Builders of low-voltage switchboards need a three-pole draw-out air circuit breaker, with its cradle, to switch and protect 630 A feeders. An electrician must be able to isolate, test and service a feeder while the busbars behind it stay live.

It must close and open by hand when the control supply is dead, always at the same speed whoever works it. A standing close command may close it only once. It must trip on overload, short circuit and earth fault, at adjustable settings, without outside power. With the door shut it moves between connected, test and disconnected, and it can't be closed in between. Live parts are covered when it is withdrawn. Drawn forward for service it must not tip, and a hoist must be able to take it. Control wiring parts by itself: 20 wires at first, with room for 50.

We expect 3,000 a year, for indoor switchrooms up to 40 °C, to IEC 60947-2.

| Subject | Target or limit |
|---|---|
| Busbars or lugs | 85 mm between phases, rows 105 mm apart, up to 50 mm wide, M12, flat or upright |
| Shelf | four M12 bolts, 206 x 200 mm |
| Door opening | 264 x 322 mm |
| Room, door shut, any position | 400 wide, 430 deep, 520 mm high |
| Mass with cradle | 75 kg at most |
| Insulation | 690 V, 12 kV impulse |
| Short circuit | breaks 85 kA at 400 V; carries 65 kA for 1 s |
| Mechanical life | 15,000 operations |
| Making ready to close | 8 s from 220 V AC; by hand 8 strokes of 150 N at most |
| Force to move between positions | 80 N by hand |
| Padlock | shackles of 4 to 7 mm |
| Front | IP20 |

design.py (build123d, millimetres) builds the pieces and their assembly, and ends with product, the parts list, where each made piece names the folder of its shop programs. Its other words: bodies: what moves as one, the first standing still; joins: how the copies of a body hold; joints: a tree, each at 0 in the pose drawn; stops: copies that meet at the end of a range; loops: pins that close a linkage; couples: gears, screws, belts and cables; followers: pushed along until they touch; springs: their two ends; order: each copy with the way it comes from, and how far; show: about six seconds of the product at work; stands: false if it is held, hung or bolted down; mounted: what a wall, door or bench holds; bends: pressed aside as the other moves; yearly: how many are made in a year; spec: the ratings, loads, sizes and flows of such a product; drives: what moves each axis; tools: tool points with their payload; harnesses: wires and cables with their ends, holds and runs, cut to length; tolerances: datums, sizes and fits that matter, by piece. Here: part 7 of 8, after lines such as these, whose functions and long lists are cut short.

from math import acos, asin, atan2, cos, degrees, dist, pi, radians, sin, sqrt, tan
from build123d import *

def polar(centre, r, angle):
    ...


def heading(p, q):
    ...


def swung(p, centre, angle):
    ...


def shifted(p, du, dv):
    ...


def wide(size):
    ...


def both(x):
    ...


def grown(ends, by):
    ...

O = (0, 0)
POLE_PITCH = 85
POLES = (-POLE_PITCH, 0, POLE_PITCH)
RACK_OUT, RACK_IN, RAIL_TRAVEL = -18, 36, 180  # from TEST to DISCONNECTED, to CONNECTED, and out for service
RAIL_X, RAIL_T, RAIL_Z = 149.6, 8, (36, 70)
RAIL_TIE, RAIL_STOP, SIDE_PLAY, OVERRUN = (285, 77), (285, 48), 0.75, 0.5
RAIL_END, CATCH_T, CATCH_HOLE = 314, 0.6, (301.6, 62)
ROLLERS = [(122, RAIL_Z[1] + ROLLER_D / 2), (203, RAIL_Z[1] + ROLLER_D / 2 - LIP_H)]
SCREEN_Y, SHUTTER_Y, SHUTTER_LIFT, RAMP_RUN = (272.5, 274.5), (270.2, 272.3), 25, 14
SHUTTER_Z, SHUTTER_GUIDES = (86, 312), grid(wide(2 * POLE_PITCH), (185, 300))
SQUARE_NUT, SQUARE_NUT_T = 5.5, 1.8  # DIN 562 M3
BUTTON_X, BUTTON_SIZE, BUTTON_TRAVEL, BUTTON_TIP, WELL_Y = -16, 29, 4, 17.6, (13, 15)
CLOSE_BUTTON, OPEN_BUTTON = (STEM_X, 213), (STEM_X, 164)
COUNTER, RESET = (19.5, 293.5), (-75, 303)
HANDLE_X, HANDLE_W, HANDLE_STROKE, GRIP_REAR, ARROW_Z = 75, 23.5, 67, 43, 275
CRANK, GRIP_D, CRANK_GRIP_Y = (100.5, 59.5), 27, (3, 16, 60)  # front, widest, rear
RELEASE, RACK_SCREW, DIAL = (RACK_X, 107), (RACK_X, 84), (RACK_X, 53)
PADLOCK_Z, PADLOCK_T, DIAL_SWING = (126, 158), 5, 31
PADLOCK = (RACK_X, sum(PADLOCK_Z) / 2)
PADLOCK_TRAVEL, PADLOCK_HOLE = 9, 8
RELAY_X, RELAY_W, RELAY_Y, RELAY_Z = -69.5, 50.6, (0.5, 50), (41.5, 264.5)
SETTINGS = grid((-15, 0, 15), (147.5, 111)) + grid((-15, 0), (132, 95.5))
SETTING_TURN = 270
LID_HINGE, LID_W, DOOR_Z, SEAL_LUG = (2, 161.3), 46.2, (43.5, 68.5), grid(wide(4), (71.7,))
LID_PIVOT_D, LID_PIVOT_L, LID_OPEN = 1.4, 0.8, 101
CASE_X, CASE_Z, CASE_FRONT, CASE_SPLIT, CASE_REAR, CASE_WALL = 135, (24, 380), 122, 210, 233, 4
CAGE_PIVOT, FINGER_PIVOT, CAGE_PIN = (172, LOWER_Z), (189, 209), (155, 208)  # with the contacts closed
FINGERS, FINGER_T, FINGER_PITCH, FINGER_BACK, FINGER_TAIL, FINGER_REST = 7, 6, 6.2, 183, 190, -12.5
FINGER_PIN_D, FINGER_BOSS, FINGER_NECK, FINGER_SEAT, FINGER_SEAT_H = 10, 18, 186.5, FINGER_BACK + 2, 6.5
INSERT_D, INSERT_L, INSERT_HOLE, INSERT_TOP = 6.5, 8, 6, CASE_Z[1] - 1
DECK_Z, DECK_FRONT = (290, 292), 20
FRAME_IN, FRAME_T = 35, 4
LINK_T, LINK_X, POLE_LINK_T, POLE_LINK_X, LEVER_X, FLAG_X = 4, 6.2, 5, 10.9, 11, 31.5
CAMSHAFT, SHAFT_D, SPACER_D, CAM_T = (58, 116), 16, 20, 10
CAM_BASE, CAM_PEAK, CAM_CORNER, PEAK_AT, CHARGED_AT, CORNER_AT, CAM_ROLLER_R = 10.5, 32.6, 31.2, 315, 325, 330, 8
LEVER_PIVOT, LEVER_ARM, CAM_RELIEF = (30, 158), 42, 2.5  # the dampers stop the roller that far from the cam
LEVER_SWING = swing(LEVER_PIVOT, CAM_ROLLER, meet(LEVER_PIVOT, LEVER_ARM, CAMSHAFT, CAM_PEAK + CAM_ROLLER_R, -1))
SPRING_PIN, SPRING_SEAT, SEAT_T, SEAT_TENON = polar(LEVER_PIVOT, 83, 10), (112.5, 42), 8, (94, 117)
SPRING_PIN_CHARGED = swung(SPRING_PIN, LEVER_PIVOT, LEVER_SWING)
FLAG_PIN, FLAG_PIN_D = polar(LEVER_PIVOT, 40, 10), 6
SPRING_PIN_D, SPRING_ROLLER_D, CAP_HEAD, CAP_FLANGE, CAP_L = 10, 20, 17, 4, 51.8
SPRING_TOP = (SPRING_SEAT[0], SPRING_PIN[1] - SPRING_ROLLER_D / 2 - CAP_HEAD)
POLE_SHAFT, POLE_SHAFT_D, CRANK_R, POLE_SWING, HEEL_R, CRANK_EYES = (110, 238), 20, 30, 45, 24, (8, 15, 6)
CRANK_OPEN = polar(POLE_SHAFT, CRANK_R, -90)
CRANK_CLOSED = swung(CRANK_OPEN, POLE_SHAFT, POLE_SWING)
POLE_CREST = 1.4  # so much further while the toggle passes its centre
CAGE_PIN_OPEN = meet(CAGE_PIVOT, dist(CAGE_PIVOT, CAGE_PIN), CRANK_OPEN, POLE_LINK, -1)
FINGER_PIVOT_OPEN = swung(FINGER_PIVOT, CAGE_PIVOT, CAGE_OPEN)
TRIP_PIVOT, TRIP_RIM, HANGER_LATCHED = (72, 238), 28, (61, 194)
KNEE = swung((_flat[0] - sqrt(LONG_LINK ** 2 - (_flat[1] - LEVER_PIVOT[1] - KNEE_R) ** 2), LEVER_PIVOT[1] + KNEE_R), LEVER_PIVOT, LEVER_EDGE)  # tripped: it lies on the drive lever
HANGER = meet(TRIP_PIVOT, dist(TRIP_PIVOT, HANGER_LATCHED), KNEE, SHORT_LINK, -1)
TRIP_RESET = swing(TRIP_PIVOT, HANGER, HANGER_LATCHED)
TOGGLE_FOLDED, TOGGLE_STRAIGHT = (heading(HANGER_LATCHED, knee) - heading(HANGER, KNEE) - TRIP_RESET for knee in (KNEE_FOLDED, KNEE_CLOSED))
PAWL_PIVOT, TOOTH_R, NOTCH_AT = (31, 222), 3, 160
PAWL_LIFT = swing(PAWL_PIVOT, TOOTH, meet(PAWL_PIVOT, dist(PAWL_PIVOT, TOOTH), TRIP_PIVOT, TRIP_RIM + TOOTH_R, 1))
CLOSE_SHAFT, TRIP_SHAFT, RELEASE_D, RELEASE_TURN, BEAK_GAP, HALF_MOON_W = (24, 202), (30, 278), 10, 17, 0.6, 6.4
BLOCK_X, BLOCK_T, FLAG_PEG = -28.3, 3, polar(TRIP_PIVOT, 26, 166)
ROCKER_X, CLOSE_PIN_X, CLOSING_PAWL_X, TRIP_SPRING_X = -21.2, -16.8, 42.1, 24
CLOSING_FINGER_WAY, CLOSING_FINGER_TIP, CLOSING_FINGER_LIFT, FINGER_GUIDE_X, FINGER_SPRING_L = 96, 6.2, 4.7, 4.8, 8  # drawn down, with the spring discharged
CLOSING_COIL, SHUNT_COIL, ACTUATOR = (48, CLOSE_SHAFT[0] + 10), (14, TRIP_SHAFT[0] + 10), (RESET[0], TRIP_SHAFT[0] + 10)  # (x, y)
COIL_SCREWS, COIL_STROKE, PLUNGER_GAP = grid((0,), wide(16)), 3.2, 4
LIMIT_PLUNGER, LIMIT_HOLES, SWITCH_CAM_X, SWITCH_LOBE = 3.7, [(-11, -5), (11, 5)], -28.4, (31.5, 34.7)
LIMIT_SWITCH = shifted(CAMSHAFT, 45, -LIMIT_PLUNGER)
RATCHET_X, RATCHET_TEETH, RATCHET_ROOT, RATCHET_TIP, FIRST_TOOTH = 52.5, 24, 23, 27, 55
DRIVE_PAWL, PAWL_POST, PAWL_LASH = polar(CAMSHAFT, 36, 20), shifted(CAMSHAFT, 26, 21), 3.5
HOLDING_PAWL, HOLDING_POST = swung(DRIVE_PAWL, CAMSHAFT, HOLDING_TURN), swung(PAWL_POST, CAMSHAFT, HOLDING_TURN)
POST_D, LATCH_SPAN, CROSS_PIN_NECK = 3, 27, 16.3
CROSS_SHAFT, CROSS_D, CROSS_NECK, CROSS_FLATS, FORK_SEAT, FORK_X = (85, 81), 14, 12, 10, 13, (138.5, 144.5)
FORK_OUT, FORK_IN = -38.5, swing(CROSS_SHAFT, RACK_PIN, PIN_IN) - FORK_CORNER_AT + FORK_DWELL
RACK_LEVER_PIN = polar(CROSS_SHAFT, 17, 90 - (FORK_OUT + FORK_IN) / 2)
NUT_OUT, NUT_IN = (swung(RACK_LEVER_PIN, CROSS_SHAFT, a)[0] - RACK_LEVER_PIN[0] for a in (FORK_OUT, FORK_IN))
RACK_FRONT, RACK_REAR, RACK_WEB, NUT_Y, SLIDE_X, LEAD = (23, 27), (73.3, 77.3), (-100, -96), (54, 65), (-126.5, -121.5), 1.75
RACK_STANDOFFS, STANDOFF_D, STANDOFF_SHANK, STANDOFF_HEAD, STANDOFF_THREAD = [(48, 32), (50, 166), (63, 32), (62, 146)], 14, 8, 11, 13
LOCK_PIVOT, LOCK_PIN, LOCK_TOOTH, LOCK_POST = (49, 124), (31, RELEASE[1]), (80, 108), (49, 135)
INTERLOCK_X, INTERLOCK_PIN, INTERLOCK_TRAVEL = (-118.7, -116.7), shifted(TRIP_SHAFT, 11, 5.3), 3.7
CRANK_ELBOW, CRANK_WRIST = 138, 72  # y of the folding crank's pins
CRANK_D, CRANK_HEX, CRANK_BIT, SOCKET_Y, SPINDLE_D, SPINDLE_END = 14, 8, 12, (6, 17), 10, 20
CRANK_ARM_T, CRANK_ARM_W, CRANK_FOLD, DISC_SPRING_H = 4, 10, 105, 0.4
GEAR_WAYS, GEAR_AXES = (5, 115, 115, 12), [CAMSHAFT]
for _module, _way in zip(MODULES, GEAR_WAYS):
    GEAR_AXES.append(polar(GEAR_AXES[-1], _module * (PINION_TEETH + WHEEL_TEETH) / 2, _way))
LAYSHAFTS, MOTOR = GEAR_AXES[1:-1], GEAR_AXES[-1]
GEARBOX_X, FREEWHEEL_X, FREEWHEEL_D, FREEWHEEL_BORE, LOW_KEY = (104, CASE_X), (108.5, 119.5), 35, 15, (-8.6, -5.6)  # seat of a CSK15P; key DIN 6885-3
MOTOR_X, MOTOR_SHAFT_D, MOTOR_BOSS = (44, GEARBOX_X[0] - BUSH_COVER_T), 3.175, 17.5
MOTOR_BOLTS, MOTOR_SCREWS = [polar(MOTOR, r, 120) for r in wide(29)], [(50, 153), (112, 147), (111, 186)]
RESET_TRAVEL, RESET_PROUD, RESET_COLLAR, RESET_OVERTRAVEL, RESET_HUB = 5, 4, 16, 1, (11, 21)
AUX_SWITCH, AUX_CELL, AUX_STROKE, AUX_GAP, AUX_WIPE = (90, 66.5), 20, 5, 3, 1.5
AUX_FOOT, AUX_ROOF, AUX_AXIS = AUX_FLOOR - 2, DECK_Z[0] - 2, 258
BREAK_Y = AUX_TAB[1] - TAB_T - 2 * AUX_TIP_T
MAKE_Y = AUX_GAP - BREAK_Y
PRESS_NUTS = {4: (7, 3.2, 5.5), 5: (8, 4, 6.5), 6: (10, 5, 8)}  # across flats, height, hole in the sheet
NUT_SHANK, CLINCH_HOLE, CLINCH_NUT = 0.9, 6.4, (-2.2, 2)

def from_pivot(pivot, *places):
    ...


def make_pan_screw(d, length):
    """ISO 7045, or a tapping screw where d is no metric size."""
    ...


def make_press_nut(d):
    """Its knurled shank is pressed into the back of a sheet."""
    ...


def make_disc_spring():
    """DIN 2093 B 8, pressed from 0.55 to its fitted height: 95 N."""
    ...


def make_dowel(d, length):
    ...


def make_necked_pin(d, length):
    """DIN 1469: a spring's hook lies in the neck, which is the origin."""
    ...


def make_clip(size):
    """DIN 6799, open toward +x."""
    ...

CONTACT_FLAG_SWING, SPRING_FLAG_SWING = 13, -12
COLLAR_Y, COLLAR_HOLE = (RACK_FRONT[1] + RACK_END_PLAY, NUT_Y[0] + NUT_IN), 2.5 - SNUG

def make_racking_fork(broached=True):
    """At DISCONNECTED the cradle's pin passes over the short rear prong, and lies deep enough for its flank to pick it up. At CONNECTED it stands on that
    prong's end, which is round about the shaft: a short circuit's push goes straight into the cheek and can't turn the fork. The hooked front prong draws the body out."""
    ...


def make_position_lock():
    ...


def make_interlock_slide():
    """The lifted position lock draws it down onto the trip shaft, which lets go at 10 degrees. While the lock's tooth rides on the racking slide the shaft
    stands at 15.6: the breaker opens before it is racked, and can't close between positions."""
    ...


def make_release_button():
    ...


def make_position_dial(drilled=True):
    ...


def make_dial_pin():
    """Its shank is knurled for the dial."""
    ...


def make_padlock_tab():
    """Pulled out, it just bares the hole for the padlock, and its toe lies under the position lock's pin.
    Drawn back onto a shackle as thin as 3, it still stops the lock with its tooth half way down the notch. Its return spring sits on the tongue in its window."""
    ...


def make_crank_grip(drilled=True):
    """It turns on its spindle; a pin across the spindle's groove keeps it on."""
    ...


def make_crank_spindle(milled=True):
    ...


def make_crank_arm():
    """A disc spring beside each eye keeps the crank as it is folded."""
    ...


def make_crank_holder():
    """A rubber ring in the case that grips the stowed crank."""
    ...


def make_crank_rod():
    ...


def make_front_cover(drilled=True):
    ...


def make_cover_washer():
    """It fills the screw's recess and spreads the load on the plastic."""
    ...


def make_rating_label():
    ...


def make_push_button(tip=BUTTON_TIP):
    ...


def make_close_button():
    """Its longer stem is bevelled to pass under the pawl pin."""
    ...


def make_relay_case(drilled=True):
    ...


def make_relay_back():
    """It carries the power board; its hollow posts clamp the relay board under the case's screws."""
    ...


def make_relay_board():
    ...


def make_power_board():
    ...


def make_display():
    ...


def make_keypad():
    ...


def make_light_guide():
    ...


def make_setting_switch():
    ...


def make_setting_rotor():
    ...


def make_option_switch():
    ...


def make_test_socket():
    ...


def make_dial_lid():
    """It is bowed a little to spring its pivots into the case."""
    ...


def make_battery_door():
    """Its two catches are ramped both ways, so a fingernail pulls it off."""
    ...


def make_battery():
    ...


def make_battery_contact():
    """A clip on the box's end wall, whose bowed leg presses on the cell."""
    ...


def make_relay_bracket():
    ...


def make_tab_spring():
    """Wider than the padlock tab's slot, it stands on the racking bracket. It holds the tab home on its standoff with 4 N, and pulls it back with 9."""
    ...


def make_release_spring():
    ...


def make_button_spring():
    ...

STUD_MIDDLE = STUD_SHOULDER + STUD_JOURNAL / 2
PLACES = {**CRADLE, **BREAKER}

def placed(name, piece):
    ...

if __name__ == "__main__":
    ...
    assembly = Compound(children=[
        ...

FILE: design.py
        *placed("Racking fork", make_racking_fork()),  # Racking fork
        *placed("Position lock", make_position_lock()),  # Position lock
        *placed("Lock pin", make_dowel(4, 18)),  # Lock pin
        *placed("Lock post", make_necked_pin(POST_D, 12)),  # Lock post
        *placed("Lock anchor", make_necked_pin(POST_D, 10)),  # Lock anchor
        *placed("Interlock slide", make_interlock_slide()),  # Interlock slide
        *placed("Interlock pin", make_dowel(3, 8)),  # Interlock pin
        *placed("Release button", make_release_button()),  # Release button
        *placed("Release spring", make_release_spring()),  # Release spring
        *placed("Stem clip", make_clip(5)),  # Stem clip
        *placed("Position dial", make_position_dial()),  # Position dial
        *placed("Dial pin", make_dial_pin()),  # Dial pin
        *placed("Padlock tab", make_padlock_tab()),  # Padlock tab
        *placed("Tab spring", make_tab_spring()),  # Tab spring
        *placed("Crank grip", make_crank_grip()),  # Crank grip
        *placed("Crank spindle", make_crank_spindle()),  # Crank spindle
        *placed("Spindle pin", make_dowel(POST_D, 22)),  # Spindle pin
        *placed("Crank arm", make_crank_arm()),  # Crank arm
        *placed("Crank rod", make_crank_rod()),  # Crank rod
        *placed("Folding pin", make_dowel(4, 12)),  # Folding pin
        *placed("Crank washer", make_disc_spring()),  # Crank washer
        *placed("Crank holder", make_crank_holder()),  # Crank holder
        *placed("Front cover", make_front_cover()),  # Front cover
        *placed("Rating label", make_rating_label()),  # Rating label
        *placed("Cover washer", make_cover_washer()),  # Cover washer
        *placed("Cover screw", make_pan_screw(4, 10)),  # Cover screw
        *placed("Cover nut", make_press_nut(4)),  # Cover nut
        *placed("Close button", make_close_button()),  # Close button
        *placed("Open button", make_push_button()),  # Open button
        *placed("Button spring", make_button_spring()),  # Button spring
        *placed("Button clip", make_clip(6)),  # Button clip
        *placed("Relay case", make_relay_case()),  # Relay case
        *placed("Relay back", make_relay_back()),  # Relay back
        *placed("Relay board", make_relay_board()),  # Relay board
        *placed("Power board", make_power_board()),  # Power board
        *placed("Power board screw", make_pan_screw(2.9, 9.5)),  # Power board screw
        *placed("Relay case screw", make_pan_screw(2.9, 9.5)),  # Relay case screw
        *placed("Display", make_display()),  # Display
        *placed("Keypad", make_keypad()),  # Keypad
        *placed("Light guide", make_light_guide()),  # Light guide
        *placed("Setting switch", make_setting_switch()),  # Setting switch
        *placed("Setting rotor", make_setting_rotor()),  # Setting rotor
        *placed("Option switch", make_option_switch()),  # Option switch
        *placed("Test socket", make_test_socket()),  # Test socket
        *placed("Dial lid", make_dial_lid()),  # Dial lid
        *placed("Battery door", make_battery_door()),  # Battery door
        *placed("Battery", make_battery()),  # Battery
        *placed("Battery contact", make_battery_contact()),  # Battery contact
        *placed("Relay bracket", make_relay_bracket()),  # Relay bracket
        *placed("Relay screw", make_pan_screw(3.5, 13)),  # Relay screw
        *placed("Relay bracket screw", make_pan_screw(4, 6)),  # Relay bracket screw
    ])


# ---------------------------------------------------------------- Product
GALVANISED, PLATED, DARK_STEEL = ("galvanised steel DX51D", "zinc steel"), ("mild steel S235", "zinc steel"), ("mild steel S235", "blackened steel")
TURNED, STRUCTURAL, ARC_STEEL = ("free-cutting steel 11SMnPb30", "zinc steel"), ("structural steel S355", "zinc steel"), ("steel DC01", "nickel")
SHAFT_STEEL, HARDENED, ROLLER_STEEL = ("alloy steel 42CrMo4", "blackened steel"), ("case-hardening steel 16MnCr5", "blackened steel"), ("bearing steel 100Cr6", "steel")
RIVET_STEEL = ("bolt steel 23MnB4", "blackened steel")
SPRING, LEAF, STAINLESS = ("spring steel", "steel"), ("stainless spring steel 301", "stainless steel"), ("stainless steel 304", "stainless steel")
COPPER, BRONZE, DARK_BRONZE, BUSH_BRONZE = ("copper ETP", "silver"), ("phosphor bronze", "bronze"), ("phosphor bronze", "black nickel"), ("bronze CuSn12", "bronze")
SILVER = ("silver contact AgNi", "silver")
TUNGSTEN = ("tungsten-copper contact", "silver")
BRASS, CONTACT_BRASS, RUBBER = ("brass C360", "brass"), ("brass C260", "silver"), ("rubber NBR", "black rubber")
URETHANE = ("rubber PU", "#c98a1e rubber")
SOFT_IRON, WINDING, COIL_FORMER = ("steel DC01", "zinc steel"), ("copper winding", "copper"), ("PBT-GF30 V0", "light grey plastic")
THERMOSET, LAMINATE, BLACK_NYLON, ACETAL = ("BMC", "#2a2b2d plastic"), ("GPO-3 laminate", "#a03428 plastic"), ("PA6-GF30 V0", "#1e1f22 plastic"), ("acetal (POM)", "white plastic")
WHITE, RED, CLEAR = ("PC-ABS V0", "#e9e8e6 plastic"), ("PC-ABS V0", "#d42428 plastic"), ("PC", "clear")
MOTOR_UNIT, LIMIT_UNIT = "DC motor with rectifier, current limit and electronic brake, 42 x 60, 220 V 40 W, 0.03 N m at 7500 rpm", "roller-plunger microswitch 1 NO 1 NC 250 V 10 A"
HARD_DOWEL, GROOVED_PIN = "hardened dowel ISO 8734", "grooved pin ISO 8745"
COUNTER_UNIT, SETTING_UNIT = "mechanical stroke counter, 5 digits", "stepped potentiometer 10k, 10 x 10 with detent"


def made(stock, **more):
    return {"material": stock[0], "finish": stock[1], **more}


def bought(what, **more):
    return {"bought": what, **more}


def necked(d, length):
    return pin("grooved pin with neck DIN 1469", d, length, TURNED)


def pin(kind, d, length, stock=ROLLER_STEEL):
    return bought(f"{kind} {d}x{length}", material=stock[0], finish="steel", grams=round(0.006 * d * d * length, 1))


def tapped(d, holes):
    return [{"male": False, "d": d, "pitch": {3: 0.5, 4: 0.7, 5: 0.8, 6: 1}[d], "from": mouth, "to": floor} for mouth, floor in holes]


def press_nut(d):
    flats, high, _ = PRESS_NUTS[d]
    return bought(f"press-in nut M{d}", material=TURNED[0], finish="zinc steel", grams=round(0.005 * flats ** 2 * high, 1), threads=tapped(d, [((0, 0, -NUT_SHANK), (0, 0, high))]))


# Every machine screw and nut of the body carries a locking coat to DIN 267-27, which their names can't say
PIECES = {
    "Cradle side": made(GALVANISED),
    "Cradle base": made(GALVANISED),
    "Base screw": bought("ISO7045 M6x12"),
    "Base nut": press_nut(6),
    "Arc hood": made(GALVANISED),
    "Hood liner": made(LAMINATE),
    "Liner rivet": bought("RIVET 4x5"),
    "Arc barrier": made(THERMOSET),
    "Barrier screw": bought("TAPPING 4.2x16"),
    "Hood screw": bought("ISO7045 M5x10"),
    "Hood nut": press_nut(5),
    "Guide bar": made(DARK_STEEL),
    "Guide screw": bought("ISO7045 M5x12"),
    "Rail": made(PLATED),
    "Rail tie": made(TURNED),
    "Tie screw": bought("ISO7380 M4x16"),
    "Rail stop": bought("ISO4762 M6x8"),
    "Rail catch": made(LEAF, flexible=True),
    "Catch rivet": bought("RIVET 3x3.6"),
    "Racking pin": made(SHAFT_STEEL),
    "Pin block": made((STRUCTURAL[0], DARK_STEEL[1])),
    "Block screw": bought("ISO7380 M6x12"),
    "Earth spring": made(("copper CuCr1Zr", "silver")),
    "Earth bolt": bought("ISO4017 M8x25"),
    "Earth nut": bought("ISO4032 M8"),
    "Earth screw": bought("ISO7045 M4x6"),
    "Rear wall": made(THERMOSET),
    "Wall screw": bought("TAPPING 4.8x16"),
    "Cross beam": made(GALVANISED),
    "Cross beam screw": bought("ISO7045 M5x8"),
    "Rear terminal": made(COPPER),
    "Terminal gasket": made(("silicone", "black rubber")),
    "Terminal washer": bought("conical washer DIN 6796 for M6", material=SPRING[0], finish="zinc steel", grams=1.4),
    "Terminal screw": bought("ISO7380 M6x16"),
    "Cluster stub": made(COPPER),
    "Cluster finger": made(COPPER),
    "Cluster spring": made(LEAF, flexible=True),
    "Cluster cheek": made(STAINLESS),
    "Cluster pin": pin(HARD_DOWEL, 4, 45),
    "Screen": made(LAMINATE),
    "Shutter": made(("PC V0", "#c0281e plastic")),
    "Shutter guide": made(ACETAL),
    "Shutter screw": bought("TAPPING 4.2x16"),
    "Shutter axle": pin(GROOVED_PIN, POST_D, 18, TURNED),
    "Shutter roller": bought("BEARING 623"),
    "Shutter anchor": pin(GROOVED_PIN, POST_D, 16, TURNED),
    "Shutter spring": made(SPRING),
    "Terminal beam": made(GALVANISED),
    "Beam washer": bought("ISO7089 M5"),
    "Beam screw": bought("ISO7045 M5x8"),
    "Beam nut": bought("self-clinching nut M5", material=TURNED[0], finish="zinc steel", grams=0.9, threads=tapped(5, [[(0, 0, z) for z in CLINCH_NUT]])),
    "Terminal housing": made(BLACK_NYLON),
    "Marking strip": made(("PC", "#1e1f22 plastic")),
    "Terminal comb": made(BLACK_NYLON),
    "Lower strip": made(DARK_BRONZE, flexible=True),
    "Upper strip": made(DARK_BRONZE, flexible=True),
    "Control screw": bought("ISO7045 M3x5", finish="blackened steel"),
    "Control nut": bought("square thin nut DIN 562 M3", material=PLATED[0], finish="blackened steel", grams=0.3, threads=tapped(3, [((0, 0, SQUARE_NUT_T), (0, 0, 0))])),
    "Comb screw": bought("TAPPING 2.9x9.5"),
    "Terminal rod": made(("pultruded GRP", "beige plastic")),
    "Left terminal end": made(BLACK_NYLON),
    "Right terminal end": made(BLACK_NYLON),
    "End flange screw": bought("ISO7045 M4x8"),
    "End block screw": bought("ISO7045 M3x30"),
    "Front case": made(THERMOSET),
    "Rear case": made(THERMOSET),
    "Case bolt": bought("ISO4762 M6x110"),
    "Case nut": bought("ISO4032 M6"),
    "Bolt washer": bought("ISO7089 M6"),
    "Upper bar": made(COPPER),
    "Lower bar": made(COPPER),
    "Bar screw": bought("ISO4762 M6x20"),
    "Fixed tip": made(SILVER),
    "Arc horn": made(ARC_STEEL),
    "Horn tip": made(TUNGSTEN),
    "Contact cage": made(THERMOSET),
    "Cage plate": made(STAINLESS),
    "Cage screw": bought("TAPPING 3.5x9.5"),
    "Spring shield": made(("aramid paper", "beige plastic")),
    "Cage pivot": bought("ISO2338 8x60"),
    "Finger pin": pin(HARD_DOWEL, FINGER_PIN_D, 65),  # 9.7 kN at the peak of 85 kA bend it with 750 MPa at most
    "Contact finger": made(COPPER),
    "Moving tip": made(TUNGSTEN),
    "Contact spring": made(SPRING),
    "Sensor case": made(COIL_FORMER),
    "Sensor core": made(("grain-oriented electrical steel", "steel")),
    "Supply winding": made(WINDING),
    "Sensor former": made(LAMINATE),
    "Measuring winding": made(WINDING),
    "Sensor pin": bought("solder pin 1x8", material="brass C360", finish="tin", grams=0.05),
    "Sensor potting": made(("cast polyurethane", "black plastic")),
    "Sensor cover": made(BLACK_NYLON),
    "Sensor screw": bought("TAPPING 2.9x13"),
    "Chute housing": made(THERMOSET),
    "Splitter": made(ARC_STEEL),
    "Arc runner": made(ARC_STEEL),
    "Chute baffle": made(THERMOSET),
    "Chute filter": made(ARC_STEEL),
    "Chute lid": made(THERMOSET),

    "Chute insert": bought("self-tapping threaded insert M4, 6.5 x 8", material=TURNED[0], finish="zinc steel", grams=1.2,
                           threads=[{"male": True, "d": INSERT_D, "pitch": -0.75, "from": [0, 0, 0], "to": [0, 0, -INSERT_L]}, *tapped(4, [((0, 0, 0), (0, 0, -INSERT_L))])]),
    "Chute screw": bought("ISO7045 M4x12"),
    "Pole link": made(("G10 laminate", "#9aa86a plastic")),
    "Cage pin": made(SHAFT_STEEL, folder="link_pin"),
    "Cage clip": bought("DIN6799 6"),
    "Outer crank pin": made(SHAFT_STEEL, folder="link_pin"),
    "Crank pin": made(SHAFT_STEEL),
    "Crank clip": bought("DIN6799 6"),
    "Pole shaft": made(STRUCTURAL),
    "Pole crank": made(STRUCTURAL),
    "Striker": made(STRUCTURAL),
    "Buffer": made(URETHANE),
    "Left frame plate": made(STRUCTURAL),
    "Right frame plate": made(STRUCTURAL),
    "Frame spacer": made(TURNED),
    "Frame screw": bought("ISO7380 M5x12"),
    "Shaft bush": made(BUSH_BRONZE),
    "Camshaft": made(SHAFT_STEEL),
    "Key": bought("parallel key ISO 773 5x5x10", material="steel C45", finish="steel", grams=2),
    "Camshaft clip": bought("DIN6799 12"),
    "Cam": made(HARDENED),
    "Cam spacer": made(TURNED),
    "Switch cam": made(PLATED),
    "Switch spacer": made(TURNED),
    "Ratchet spacer": made(TURNED),
    "Freewheel spacer": made(TURNED),
    "Ratchet": made(HARDENED),
    "Stop pin": pin(HARD_DOWEL, 8, 18),
    "Ratchet pawl": made(HARDENED),
    "Stud": made(RIVET_STEEL),
    "Guide stud": made(RIVET_STEEL),
    "Drive stud": made(RIVET_STEEL),
    "Holding stud": made(RIVET_STEEL),
    "Lock stud": made(RIVET_STEEL),
    "Stud clip": bought("DIN6799 6"),
    "Handle lever": made(SHAFT_STEEL),
    "Handle hub": made(BUSH_BRONZE),
    "Handle grip": made(BLACK_NYLON),
    "Grip pin": bought("ISO2338 4x22"),
    "Handle stop": made(RIVET_STEEL),
    "Handle anchor": necked(6, 50),
    "Handle post": necked(POST_D, 16),
    "Pawl anchor": necked(POST_D, 12),
    "Handle spring": made(SPRING),
    "Drive lever": made(HARDENED),
    "Lever pin": made(SHAFT_STEEL),
    "Lever clip": bought("DIN6799 8"),
    "Cam roller": made(ROLLER_STEEL),
    "Roller pin": pin(HARD_DOWEL, 8, 26),
    "Spring pin": pin(HARD_DOWEL, SPRING_PIN_D, 26),
    "Flag pin": pin(GROOVED_PIN, FLAG_PIN_D, 24, TURNED),
    "Spring roller": made(ROLLER_STEEL),
    "Spring cap": made(SHAFT_STEEL),
    "Spring yoke": made(STRUCTURAL),
    "Spring stirrup": made(STRUCTURAL),
    "Damper": made(URETHANE),
    "Damper washer": made(STRUCTURAL),
    "Tie rod": bought("ISO4762 M6x140"),
    "Tie rod nut": bought("ISO4032 M6"),
    "Spring guide": made(TURNED),
    "Spring seat": made(STRUCTURAL),
    "Closing spring": made(SPRING),
    "Inner closing spring": made(SPRING),
    "Trip lever": made(HARDENED),
    "Trip lever pin": made(SHAFT_STEEL),
    "Trip sleeve": made(TURNED),
    "Block sleeve": made(TURNED),
    "Toggle stop": pin(HARD_DOWEL, 6, 16),
    "Short link": made(HARDENED),
    "Long link": made(HARDENED),
    "Hanger pin": pin(HARD_DOWEL, 8, 16),
    "Knee pin": made(SHAFT_STEEL, folder="link_pin"),
    "Knee roller": made(ROLLER_STEEL),
    "Toggle clip": bought("DIN6799 6"),
    "Opening spring": made(SPRING),
    "Opening pawl": made(HARDENED),
    "Pawl pin": made(SHAFT_STEEL),
    "Pawl sleeve": made(TURNED),
    "Rocker sleeve": made(TURNED),
    "Closing pawl": made(HARDENED),
    "Closing shaft": made(SHAFT_STEEL),
    "Closing finger": made(SHAFT_STEEL),
    "Finger bar": made(SHAFT_STEEL),
    "Finger guide": made(("bolt steel 23MnB4", SHAFT_STEEL[1])),
    "Finger spring": made(SPRING),
    "Closing block": made(STRUCTURAL),
    "Trip shaft": made(SHAFT_STEEL),
    "Trip bearing": bought("BEARING 6800"),
    "Release clip": bought("DIN6799 8"),
    "Short cross pin": bought("ISO2338 4x18"),
    "Long cross pin": necked(4, 24),
    "Opening rocker": made(PLATED),
    "Pawl post": necked(POST_D, 12),
    "Frame post": necked(POST_D, 16),
    "Holding anchor": necked(POST_D, 10),
    "Pawl stop": bought("ISO2338 3x10"),
    "Latch spring": made(SPRING),
    "Trip lever spring": made(SPRING),
    "Closing pawl spring": made(SPRING),
    "Contact flag": made(("PC V0", "#0c8a3e plastic")),
    "Spring flag": made(("PC V0", "#e06020 plastic")),
    "Limit switch": bought(LIMIT_UNIT, finish="black plastic", grams=8),
    "Limit plunger": bought(LIMIT_UNIT, finish="red plastic", grams=0.3),
    "Limit screw": bought("ISO7045 M3x14"),
    "Motor case": bought(MOTOR_UNIT, finish="zinc steel", grams=315, threads=tapped(4, [((MOTOR_X[1], *at), (MOTOR_X[1] - 6, *at)) for at in from_pivot(MOTOR, *MOTOR_BOLTS)])),
    "Motor output": bought(MOTOR_UNIT, finish="steel", grams=5),
    "Motor screw": bought("ISO7380 M5x12"),
    "Motor bolt": bought("ISO7045 M4x8"),
    "Motor plate": made(PLATED),
    "Bush cover": made(("polyester film", "black plastic")),
    "Gear plate": made(PLATED),
    "Gear case": made(BLACK_NYLON),
    "Gear pillar": made(TURNED),
    "Gear bush": bought("sintered bush ISO 2795 5x8x4", material="sintered bronze", finish="bronze", grams=0.8),
    "End bush": bought("sintered bush ISO 2795 15x19x15", material="sintered bronze", finish="bronze", grams=11),
    "Motor pinion": made(BRASS),
    "First wheel": made(SHAFT_STEEL),
    "First pinion": made(HARDENED),
    "Middle wheel": made(SHAFT_STEEL),
    "Second pinion": made(HARDENED),
    "Third pinion": made(HARDENED),
    "Charging wheel": made(HARDENED),
    "Freewheel": bought("sprag freewheel CSK15P 15x35x11, 17 N m", material=ROLLER_STEEL[0], finish="steel", grams=60),
    "Low key": bought("parallel key DIN 6885-3 5x3x10", material="steel C45", finish="steel", grams=1),
    "Left cheek": made(STRUCTURAL),
    "Right cheek": made(STRUCTURAL),
    "Cross member": made(PLATED),
    "Member screw": bought("ISO7380 M6x12"),
    "Pole bearing": made(BRONZE),
    "Pole bearing screw": bought("ISO7380 M5x8"),
    "Body roller": made(ROLLER_STEEL),
    "Lifting stud": made(RIVET_STEEL),
    "Foot": made(BLACK_NYLON),
    "Foot screw": bought("ISO7045 M4x6"),
    "Cover bracket": made(GALVANISED),
    "Bracket rivet": bought("RIVET 4x5"),
    "Deck": made(GALVANISED),
    "Deck screw": bought("ISO7045 M4x8"),
    "Deck nut": press_nut(4),
    "Grommet": bought("rubber grommet, bore 8, for a hole of 11 in 2 mm sheet", material="rubber NBR", finish="black rubber", grams=0.7),
    "Closing coil": made(WINDING, folder="coil"),
    "Closing plunger": made(STAINLESS),
    "Shunt coil": made(WINDING, folder="coil"),
    "Shunt plunger": made(STAINLESS),
    "Trip actuator": made(WINDING),
    "Actuator plunger": made(STAINLESS),
    "Coil yoke": made(SOFT_IRON),
    "Coil bobbin": made(COIL_FORMER),
    "Coil pole": made(TURNED),
    "Coil shim": made(("brass C260", "brass")),
    "Coil armature": made(TURNED),
    "Back stop": made(BRASS),
    "Coil spring": made(SPRING),
    "Actuator yoke": made(SOFT_IRON),
    "Actuator bobbin": made(COIL_FORMER),
    "Actuator pole": made(TURNED),
    "Actuator armature": made(TURNED),
    "Reset cone": made(BRASS),
    "Actuator spring": made(SPRING),
    "Actuator magnet": bought("MAGNET 12x2"),
    "Coil tab": made(("brass C260", "tin")),
    "Coil washer": bought("ISO7089 M3"),
    "Coil screw": bought("ISO7045 M3x5"),
    "Switch housing": made(BLACK_NYLON),
    "Switch tray": made(BLACK_NYLON),
    "Auxiliary plunger": made(COIL_FORMER),
    "Plunger cover": made(COIL_FORMER),
    "Switch tab": made(CONTACT_BRASS),
    "Switch bridge": made(CONTACT_BRASS),
    "Switch tip": made(SILVER),
    "Bridge spring": made(SPRING),
    "Plunger spring": made(SPRING),
    "Switch screw": bought("ISO7045 M4x45"),
    "Switch nut": bought("ISO4032 M4"),
    "Pulse relay": bought("potted single-shot timer relay, 220 V 2 A, 100 ms", finish="black plastic", grams=35),
    "Pulse relay screw": bought("ISO7045 M4x30"),
    "Pulse relay nut": bought("ISO4032 M4"),
    "Handle guard": made((WHITE[0], "#66686b plastic")),
    "Guard screw": bought("ISO7045 M3x5"),
    "Counter": bought(COUNTER_UNIT, finish="black plastic", grams=15),
    "Counter plunger": bought(COUNTER_UNIT, finish="black plastic", grams=1),
    "Counter screw": bought("ISO7045 M3x5"),
    "Reset button": made(("acetal (POM)", "black plastic")),
    "Reset pin": made(TURNED),
    "Reset spring": made(SPRING),
    "Reset clip": bought("DIN6799 4"),
    "Blade carrier": made(BLACK_NYLON),
    "Control blade": made(CONTACT_BRASS),
    "Carrier screw": bought("TAPPING 3.5x13"),
    "Racking bracket": made((STRUCTURAL[0], DARK_STEEL[1])),  # its tight bends ask for the cold-forming grade S355MC
    "Racking standoff": made(RIVET_STEEL),
    "Standoff screw": bought("ISO7380 M6x12"),
    "Racking screw": made(SHAFT_STEEL, threads=[{"male": True, "d": 12, "pitch": LEAD, "from": [0, COLLAR_Y[1], 0], "to": [0, RACK_REAR[0] - 0.2, 0]}]),
    "Thrust bearing": bought("thrust ball bearing 51101, 12x26x9", material=ROLLER_STEEL[0], finish="steel", grams=22),
    "Racking collar": made(SHAFT_STEEL),
    "Collar pin": pin(HARD_DOWEL, 2.5, 18),
    "Racking nut": made(BRASS, threads=[{"male": False, "d": 12, "pitch": LEAD, "from": [0, NUT_Y[0], 0], "to": [0, NUT_Y[1], 0]}]),
    "Racking slide": made(HARDENED),
    "Slide screw": bought("ISO10642 M5x12"),
    "Slide pin": pin(HARD_DOWEL, 5, 20),
    "Cross shaft": made(SHAFT_STEEL),
    "Racking lever": made(SHAFT_STEEL),
    "Racking lever pin": made(HARDENED),
    "Racking fork": made(SHAFT_STEEL),
    "Position lock": made(HARDENED),
    "Lock pin": bought("ISO2338 4x18"),
    "Lock post": necked(POST_D, 12),
    "Lock anchor": necked(POST_D, 10),
    "Interlock slide": made(PLATED),
    "Interlock pin": bought("ISO2338 3x8"),
    "Release button": made(RED),
    "Release spring": made(SPRING),
    "Stem clip": bought("DIN6799 5"),
    "Position dial": made(("acetal (POM)", "#8a8c8e plastic")),
    "Dial pin": made(TURNED),
    "Padlock tab": made(("PA6-GF30", "#f2f2f0 plastic")),
    "Tab spring": made(SPRING),
    "Crank grip": made(("PA6", "#707474 plastic")),
    "Crank spindle": made(SHAFT_STEEL),
    "Spindle pin": pin(GROOVED_PIN, POST_D, 22, TURNED),
    "Crank arm": made(SHAFT_STEEL),
    "Crank rod": made(SHAFT_STEEL),
    "Folding pin": pin(HARD_DOWEL, 4, 12),
    "Crank washer": bought("disc spring DIN 2093 B 8, 8 x 4.2 x 0.3", material=SPRING[0], finish="blackened steel", grams=0.1),
    "Crank holder": made(RUBBER),
    "Front cover": made(WHITE),
    "Rating label": made(("polyester film", "white plastic")),
    "Cover washer": made(GALVANISED),
    "Cover screw": bought("ISO7045 M4x10"),
    "Cover nut": press_nut(4),
    "Close button": made(("PC-ABS V0", "#08845c plastic")),
    "Open button": made(RED, folder="push_button"),
    "Button spring": made(SPRING),
    "Button clip": bought("DIN6799 6"),
    "Relay case": made(WHITE),
    "Relay back": made(WHITE),
    "Relay board": made(("FR4", "green plastic")),
    "Power board": made(("FR4", "green plastic")),
    "Power board screw": bought("TAPPING 2.9x9.5"),
    "Relay case screw": bought("TAPPING 2.9x9.5"),
    "Display": bought("graphic LCD module 40 x 50, 3.3 V 0.1 W", finish="#6c706c plastic", grams=18),
    "Keypad": made(("silicone", "#f4f4f4 plastic")),
    "Light guide": made(CLEAR),
    "Setting switch": bought(SETTING_UNIT, finish="grey plastic", grams=0.7),
    "Setting rotor": bought(SETTING_UNIT, finish="#2f9ccc plastic", grams=0.2),
    "Option switch": bought("DIP switch, 3 ways", finish="#58585a plastic", grams=0.7),
    "Test socket": bought("shrouded test header 2x5", finish="#58585a plastic", grams=1),
    "Dial lid": made(CLEAR, flexible=True),
    "Battery door": made(WHITE),
    "Battery": bought("lithium cell 1/2 AA 3.6 V", finish="purple plastic", grams=9),
    "Battery contact": made(("phosphor bronze", "nickel"), flexible=True),
    "Relay bracket": made(GALVANISED),
    "Relay screw": bought("TAPPING 3.5x13"),
    "Relay bracket screw": bought("ISO7045 M4x6"),
}


def every(*names):
    """All copies of each piece; a name with its number stands for that copy."""
    return [copy for n in names for copy in ([f"{n}-{k + 1}" for k in range(len(PLACES[n]))] if n in PLACES else [n])]


def some(name, *numbers):
    return [f"{name}-{k}" for k in numbers]


def share(k, of, *names):
    """The k-th of so many equal lots of each piece's copies."""
    return [copy for n in names for size in [len(PLACES[n]) // of] for copy in every(n)[(k - 1) * size:k * size]]


def joined(how, many, hosts):
    """Joins copies to their hosts, shared out evenly."""
    many, hosts = (every(n) if isinstance(n, str) else n for n in (many, hosts))
    return [[copy, hosts[k * len(hosts) // len(many)], how] for k, copy in enumerate(many)]


def hinge(name, carrier, at, ends=None, x=0, **more):
    return {"name": name, "type": "hinge", "on": carrier, "moves": name, "at": [x, *at], "axis": [1, 0, 0], **({"range": sorted(ends)} if ends else {}), **more}


def front_joint(kind, name, at, y, ends=None, **more):
    return {"name": name, "type": kind, "on": "body", "moves": name, "at": [at[0], y, at[1]], "axis": [0, 1, 0], **({"range": sorted(ends)} if ends else {}), **more}


def slide(name, carrier, at, axis, ends, **more):
    return {"name": name, "type": "slide", "on": carrier, "moves": name, "at": at, "axis": axis, "range": sorted(ends), **more}


def loop(first, second, at, x=0, along=None):
    return {"between": [first, second], "at": [x, *at], "axis": [1, 0, 0], **({} if along is None else {"type": "slot", "along": slanted(along)})}


def follower(joint, toward, *between):
    return {"joint": joint, "between": between, **({"toward": toward} if toward else {"pushed": True})}


def spring(copy, x, first, p, second, q):
    return {"copy": copy, "from": [first, [x, *p]], "to": [second, [x, *q]]}


def slanted(angle):
    return [0, *polar(O, 1, angle)]


LEFT, RIGHT, FORE, AFT, BELOW, ABOVE = [-1, 0, 0], [1, 0, 0], [0, -1, 0], [0, 1, 0], [0, 0, -1], [0, 0, 1]


def put(way, *names, travel=400):
    """One step for each name or list of copies."""
    return [{"put": every(n) if isinstance(n, str) else n, "from": way, "travel": travel} for n in names]


def led(name, *path):
    return {"put": every(name) if isinstance(name, str) else name, "path": path}


def fasten(*names):
    """Screws, nuts and rivets come along their axes; clips come from the side."""
    steps = {}
    for copy in every(*names):
        name, _, k = copy.rpartition("-")
        frame = Plane(PLACES[name][int(k) - 1])
        way = -frame.x_dir if name.endswith("clip") else frame.z_dir
        steps.setdefault((name, tuple(round(v, 4) + 0 for v in way)), []).append(copy)
    return [{"put": copies, "from": way, "travel": 130} for (_, way), copies in steps.items()]


def group(name, first, *steps):
    return {"group": name, "steps": [{"put": every(first)}, *steps]}


PHASES = (1, 2, 3)
WINDINGS, BOBBINS = every("Closing coil", "Shunt coil", "Trip actuator"), every("Coil bobbin", "Actuator bobbin")
PLUNGERS, ARMATURES = every("Closing plunger", "Shunt plunger", "Actuator plunger"), every("Coil armature", "Actuator armature")
GEAR_TRAIN, GEAR_PLATES = ("camshaft", "third gear", "second gear", "first gear", "motor rotor"), every("Motor plate", "Gear plate")
MESHES = list(zip(every("Third pinion", "Second pinion", "First pinion", "Motor pinion"), every("Charging wheel", "Middle wheel", "First wheel")))
SETTING_NUMBERS = range(1, len(SETTINGS) + 1)
MOVING = {
    "rails": every("Rail", "Rail tie", "Tie screw", "Rail stop"),
    "shutter": every("Shutter", "Shutter axle", "Shutter roller"),
    "racking screw": every("Racking screw", "Racking collar", "Collar pin"),
    "racking nut": every("Racking nut", "Racking slide", "Slide screw", "Slide pin"),
    "cross shaft": every("Cross shaft", "Racking lever", "Racking lever pin", "Racking fork"),
    "position lock": every("Position lock", "Lock pin", "Lock post"),
    "interlock": every("Interlock slide", "Interlock pin"),
    "release button": every("Release button", "Stem clip-1"),
    "position dial": every("Position dial", "Dial pin", "Stem clip-2"),
    "padlock tab": every("Padlock tab"),
    "crank": every("Crank rod", "Folding pin-2", "Crank washer-2"),
    "crank arm": every("Crank arm"),
    "crank spindle": every("Crank spindle", "Folding pin-1", "Crank washer-1"),
    "crank grip": every("Crank grip", "Spindle pin"),
    "camshaft": every("Camshaft", "Key", "Camshaft clip", "Cam", "Cam spacer", "Switch cam", "Switch spacer", "Ratchet spacer", "Freewheel spacer", "Ratchet", "Stop pin", "Low key", "Freewheel", "Charging wheel"),
    "third gear": every("Third pinion", "Middle wheel-1"),
    "second gear": every("Second pinion", "Middle wheel-2"),
    "first gear": every("First pinion", "First wheel"),
    "motor rotor": every("Motor output", "Motor pinion"),
    "handle": every("Handle lever", "Handle hub", "Handle grip", "Grip pin", "Handle post", "Pawl anchor", "Drive stud", "Stud clip-5"),
    "drive pawl": ["Ratchet pawl-1", "Pawl post-1"],
    "holding pawl": ["Ratchet pawl-2", "Pawl post-2"],
    "drive lever": every("Drive lever", "Roller pin", "Cam roller", "Spring pin", "Spring roller", "Flag pin"),
    "spring cap": every("Spring cap", "Spring yoke", "Spring stirrup", "Closing spring", "Inner closing spring"),
    "closing pawl": every("Closing pawl", "Pawl post-3"),
    "opening pawl": every("Opening pawl", "Pawl post-4"),
    "trip lever": every("Trip lever", "Pawl post-5", "Toggle stop"),
    "short link": every("Short link", "Hanger pin", "Knee pin", "Knee roller", "Toggle clip"),
    "long link": every("Long link"),
    "pole shaft": every("Pole shaft", "Pole crank", "Striker", "Crank pin", "Outer crank pin", "Crank clip"),
    **{f"link {k}": share(k, 3, "Pole link") for k in PHASES},
    **{f"cage {k}": share(k, 3, "Contact cage", "Cage plate", "Cage screw", "Spring shield", "Finger pin", "Cage pin", "Cage clip") for k in PHASES},
    **{f"fingers {k}": share(k, 3, "Contact finger", "Moving tip") for k in PHASES},
    "closing shaft": every("Closing shaft", "Finger guide", "Long cross pin-1", *some("Release clip", 1, 2)),
    "closing finger": every("Closing finger", "Finger bar"),
    "trip shaft": every("Trip shaft", "Short cross pin-1", *some("Long cross pin", 2, 3, 4, 5), *some("Release clip", 3, 4, 5)),
    **{name.lower(): every(name) for name in ("Opening rocker", "Closing block", "Contact flag", "Spring flag", "Dial lid", "Limit plunger", "Counter plunger")},
    "auxiliary plunger": every("Auxiliary plunger", "Plunger cover"),
    **{name: share(k, 2, "Switch bridge") + share(k + 2, 4, "Switch tip") for k, name in enumerate(("break bridges", "make bridges"), 1)},
    "closing plunger": every("Closing plunger", "Coil armature-1", "Back stop-1"),
    "shunt plunger": every("Shunt plunger", "Coil armature-2", "Back stop-2"),
    "actuator plunger": every("Actuator plunger", "Actuator armature"),
    "reset cone": every("Reset cone"),
    "close button": every("Close button", "Button clip-1"),
    "open button": every("Open button", "Button clip-2"),
    "reset button": every("Reset button", "Reset pin", "Reset clip"),
    **{f"setting {k}": [f"Setting rotor-{k}"] for k in SETTING_NUMBERS},
}
SCREW_OUT, SCREW_IN = (-360 * travel / LEAD for travel in (NUT_OUT, NUT_IN))
OFF = {"open button": BUTTON_TRAVEL}
RELEASED = {**OFF, "release button": BUTTON_TRAVEL}
CHARGED = {"camshaft": CHARGED_AT, "trip lever": TRIP_RESET}
JOINTS = [
    # The catch holds the empty rails; under the body they are held by friction, and from TEST on by the racking forks
    slide("rails", "cradle", [RAIL_X, ROLLERS[0][0], CATCH_HOLE[1]], AFT, (-RAIL_TRAVEL, 0), after={**RELEASED, "racking screw": SCREW_OUT}, holds_by=["Rail catch-2", "Rail-2"]),
    slide("body", "rails", [RAIL_X, *ROLLERS[0]], AFT, grown((RACK_OUT, RACK_IN), OVERRUN)),
    slide("shutter", "cradle", [POLE_PITCH, SHUTTER_Y[0], SHUTTER_GUIDES[0][1]], ABOVE, (0, SHUTTER_LIFT)),
    front_joint("hinge", "racking screw", RACK_SCREW, RACK_FRONT[0], (SCREW_OUT, SCREW_IN), after=RELEASED),
    front_joint("slide", "racking nut", RACK_SCREW, NUT_Y[0], (NUT_IN, NUT_OUT)),
    hinge("cross shaft", "body", CROSS_SHAFT, (FORK_OUT, FORK_IN)),
    front_joint("slide", "release button", RELEASE, RACK_FRONT[0], (0, BUTTON_TRAVEL), after=OFF),
    hinge("position lock", "body", LOCK_PIVOT, (0, 13), STUD_MIDDLE - CASE_X),
    slide("interlock", "body", [sum(INTERLOCK_X) / 2, *RACK_STANDOFFS[1]], BELOW, (0, INTERLOCK_TRAVEL)),
    front_joint("hinge", "position dial", DIAL, RACK_FRONT[0], both(DIAL_SWING)),
    front_joint("slide", "padlock tab", PADLOCK, RACK_FRONT[0], (-PADLOCK_TRAVEL, 0)),
    front_joint("slide", "crank", CRANK, CRANK_ELBOW, (-220, 0), comes_out=True, holds_by=["Crank holder-1", "Crank rod-1"]),
    hinge("crank arm", "crank", (CRANK_ELBOW, CRANK[1]), both(CRANK_FOLD), CRANK[0], after={"crank": -220}, holds_by=["Crank washer-2", "Crank arm-1"]),
    hinge("crank spindle", "crank arm", (CRANK_WRIST, CRANK[1]), both(CRANK_FOLD), CRANK[0], after={"crank": -220}, holds_by=["Crank washer-1", "Crank arm-1"]),
    {**front_joint("hinge", "crank grip", CRANK, (SPINDLE_END + CRANK_GRIP_Y[2]) / 2), "on": "crank spindle"},
    hinge("camshaft", "body", CAMSHAFT, after={"close button": BUTTON_TRAVEL}),
    *[hinge(name, "body", at, x=sum(GEARBOX_X) / 2) for name, at in zip(GEAR_TRAIN[1:], GEAR_AXES[1:])],
    hinge("handle", "body", CAMSHAFT, (0, HANDLE_STROKE), HANDLE_X),
    hinge("drive pawl", "handle", DRIVE_PAWL, (-14, 0), RATCHET_X),
    hinge("holding pawl", "body", HOLDING_PAWL, (-14, 0), RATCHET_X),
    hinge("drive lever", "body", LEVER_PIVOT, (LEVER_SWING, 0)),
    slide("spring cap", "body", [0, *shifted(SPRING_TOP, 0, -45)], ABOVE, (SPRING_PIN_CHARGED[1] - SPRING_PIN[1] - 0.9, 0)),
    hinge("closing pawl", "body", LEVER_PIVOT, (0, 6), CLOSING_PAWL_X),
    hinge("opening pawl", "body", PAWL_PIVOT, (-PAWL_LIFT, 0)),
    hinge("trip lever", "body", TRIP_PIVOT, (0, TRIP_RESET), after={**OFF, "camshaft": CHARGED_AT, "pole shaft": 0}),
    hinge("short link", "trip lever", HANGER, (TOGGLE_FOLDED, TOGGLE_STRAIGHT), after=CHARGED),
    hinge("long link", "short link", KNEE),
    hinge("pole shaft", "body", POLE_SHAFT, (0, POLE_SWING + POLE_CREST), after=CHARGED),
    *[hinge(f"link {k}", "pole shaft", CRANK_OPEN, x=x) for k, x in zip(PHASES, POLES)],
    *[hinge(f"cage {k}", "body", CAGE_PIVOT, x=x) for k, x in zip(PHASES, POLES)],
    *[hinge(f"fingers {k}", f"cage {k}", FINGER_PIVOT_OPEN, (0, 1.3 - FINGER_REST), x) for k, x in zip(PHASES, POLES)],
    hinge("closing shaft", "body", CLOSE_SHAFT, (-RELEASE_TURN - 3, 0)),
    slide("closing finger", "closing shaft", [CLOSE_PIN_X, *CLOSE_SHAFT], slanted(CLOSING_FINGER_WAY), (-1, CLOSING_FINGER_LIFT)),
    hinge("trip shaft", "body", TRIP_SHAFT, (-RELEASE_TURN - 3, 0)),
    hinge("opening rocker", "body", PAWL_PIVOT, (0, 4.5), ROCKER_X),
    hinge("contact flag", "body", TRIP_PIVOT, x=-FLAG_X),
    hinge("closing block", "body", TRIP_PIVOT, (0, CONTACT_FLAG_SWING), BLOCK_X),
    hinge("spring flag", "body", TRIP_PIVOT, (SPRING_FLAG_SWING, 0), FLAG_X),
    front_joint("slide", "close button", CLOSE_BUTTON, WELL_Y[0], (0, BUTTON_TRAVEL)),
    front_joint("slide", "open button", OPEN_BUTTON, WELL_Y[0], (0, BUTTON_TRAVEL)),
    front_joint("slide", "reset button", RESET, DECK_FRONT, (0, RESET_TRAVEL)),
    *[slide(name, "body", [*at, DECK_Z[1]], BELOW, (0, COIL_STROKE)) for name, at in (("closing plunger", CLOSING_COIL), ("shunt plunger", SHUNT_COIL), ("actuator plunger", ACTUATOR))],
    slide("reset cone", "actuator plunger", [*ACTUATOR, DECK_Z[1] + RESET_COLLAR], ABOVE, (0, RESET_OVERTRAVEL)),
    slide("auxiliary plunger", "body", [*AUX_SWITCH, AUX_AXIS], FORE, (0, AUX_STROKE)),
    slide("break bridges", "auxiliary plunger", [*shifted(AUX_SWITCH, 0, BREAK_Y), AUX_AXIS], AFT, (AUX_WIPE + AUX_GAP - AUX_STROKE, AUX_WIPE)),
    slide("make bridges", "auxiliary plunger", [*shifted(AUX_SWITCH, 0, MAKE_Y), AUX_AXIS], AFT, (0, AUX_STROKE - AUX_GAP)),
    slide("limit plunger", "body", [5 - FRAME_IN, *shifted(LIMIT_SWITCH, -8, LIMIT_PLUNGER)], AFT, (0, 2.5)),
    slide("counter plunger", "body", [COUNTER[0], 15.5, COUNTER[1] - 9], ABOVE, (0, 5)),
    hinge("dial lid", "body", LID_HINGE, (-LID_OPEN, 0), RELAY_X, holds_by="hand"),
    *[front_joint("hinge", f"setting {k}", shifted(at, RELAY_X, 0), 7, wide(SETTING_TURN), holds_by=[f"Setting rotor-{k}", f"Setting switch-{k}"]) for k, at in zip(SETTING_NUMBERS, SETTINGS)],
]
LOOPS = [
    loop("racking nut", "cross shaft", RACK_LEVER_PIN, sum(SLIDE_X) / 2, 90),
    loop("long link", "pole shaft", CRANK_OPEN),
    *[loop(f"link {k}", f"cage {k}", CAGE_PIN_OPEN, x) for k, x in zip(PHASES, POLES)],
    loop("contact flag", "pole shaft", CRANK_OPEN, -FLAG_X, heading(CRANK_OPEN, swung(CRANK_CLOSED, TRIP_PIVOT, -CONTACT_FLAG_SWING))),
]
FOLLOWERS = [
    follower("body", 0, "Racking fork-2", "Racking pin-2"),
    follower("shutter", -1, "Shutter roller-2", "Right cheek-1"),
    follower("position lock", -1, "Lock pin-1", "Release button-1"),
    follower("interlock", -1, "Interlock slide-1", "Lock pin-1"),
    follower("position dial", 0, "Dial pin-1", "Racking slide-1"),
    follower("drive pawl", 1, "Ratchet pawl-1", "Ratchet-1"),
    follower("holding pawl", 1, "Ratchet pawl-2", "Ratchet-1"),
    follower("drive lever", 1, "Cam roller-1", "Cam-1"),
    follower("spring cap", 1, "Spring cap-1", "Spring roller-1"),
    follower("spring flag", 1, "Spring flag-1", "Flag pin-1"),
    follower("closing pawl", -1, "Closing pawl-1", "Stop pin-1"),
    follower("opening pawl", -1, "Opening pawl-1", "Trip lever-1"),
    follower("opening rocker", -1, "Opening rocker-1", "Open button-1"),
    follower("trip shaft", 1, "Long cross pin-3", "Shunt plunger-1"),
    follower("trip shaft", 1, "Long cross pin-4", "Actuator plunger-1"),
    follower("trip shaft", 1, "Short cross pin-1", "Opening rocker-1"),
    follower("trip shaft", 0, "Long cross pin-5", "Interlock pin-1"),
    follower("closing shaft", 1, "Long cross pin-1", "Closing plunger-1"),
    follower("closing finger", 1, "Finger bar-1", "Drive lever-1"),
    follower("closing shaft", 1, "Closing finger-1", "Close button-1"),
    follower("reset cone", -1, "Reset cone-1", "Reset pin-1"),
    follower("closing block", 1, "Closing block-1", "Contact flag-1", "Closing shaft-1"),
    *[follower(f"fingers {k}", -1, share(k, 3, "Moving tip")[3], f"Fixed tip-{k}", f"Horn tip-{k}") for k in PHASES],
    follower("auxiliary plunger", -1, "Auxiliary plunger-1", "Pole crank-5"),
    follower("break bridges", 1, "Switch tip-13", "Switch tip-1"),
    follower("make bridges", -1, "Switch tip-20", "Switch tip-7"),
    follower("limit plunger", -1, "Limit plunger-1", "Switch cam-1"),
    follower("counter plunger", -1, "Counter plunger-1", "Spring flag-1"),
]
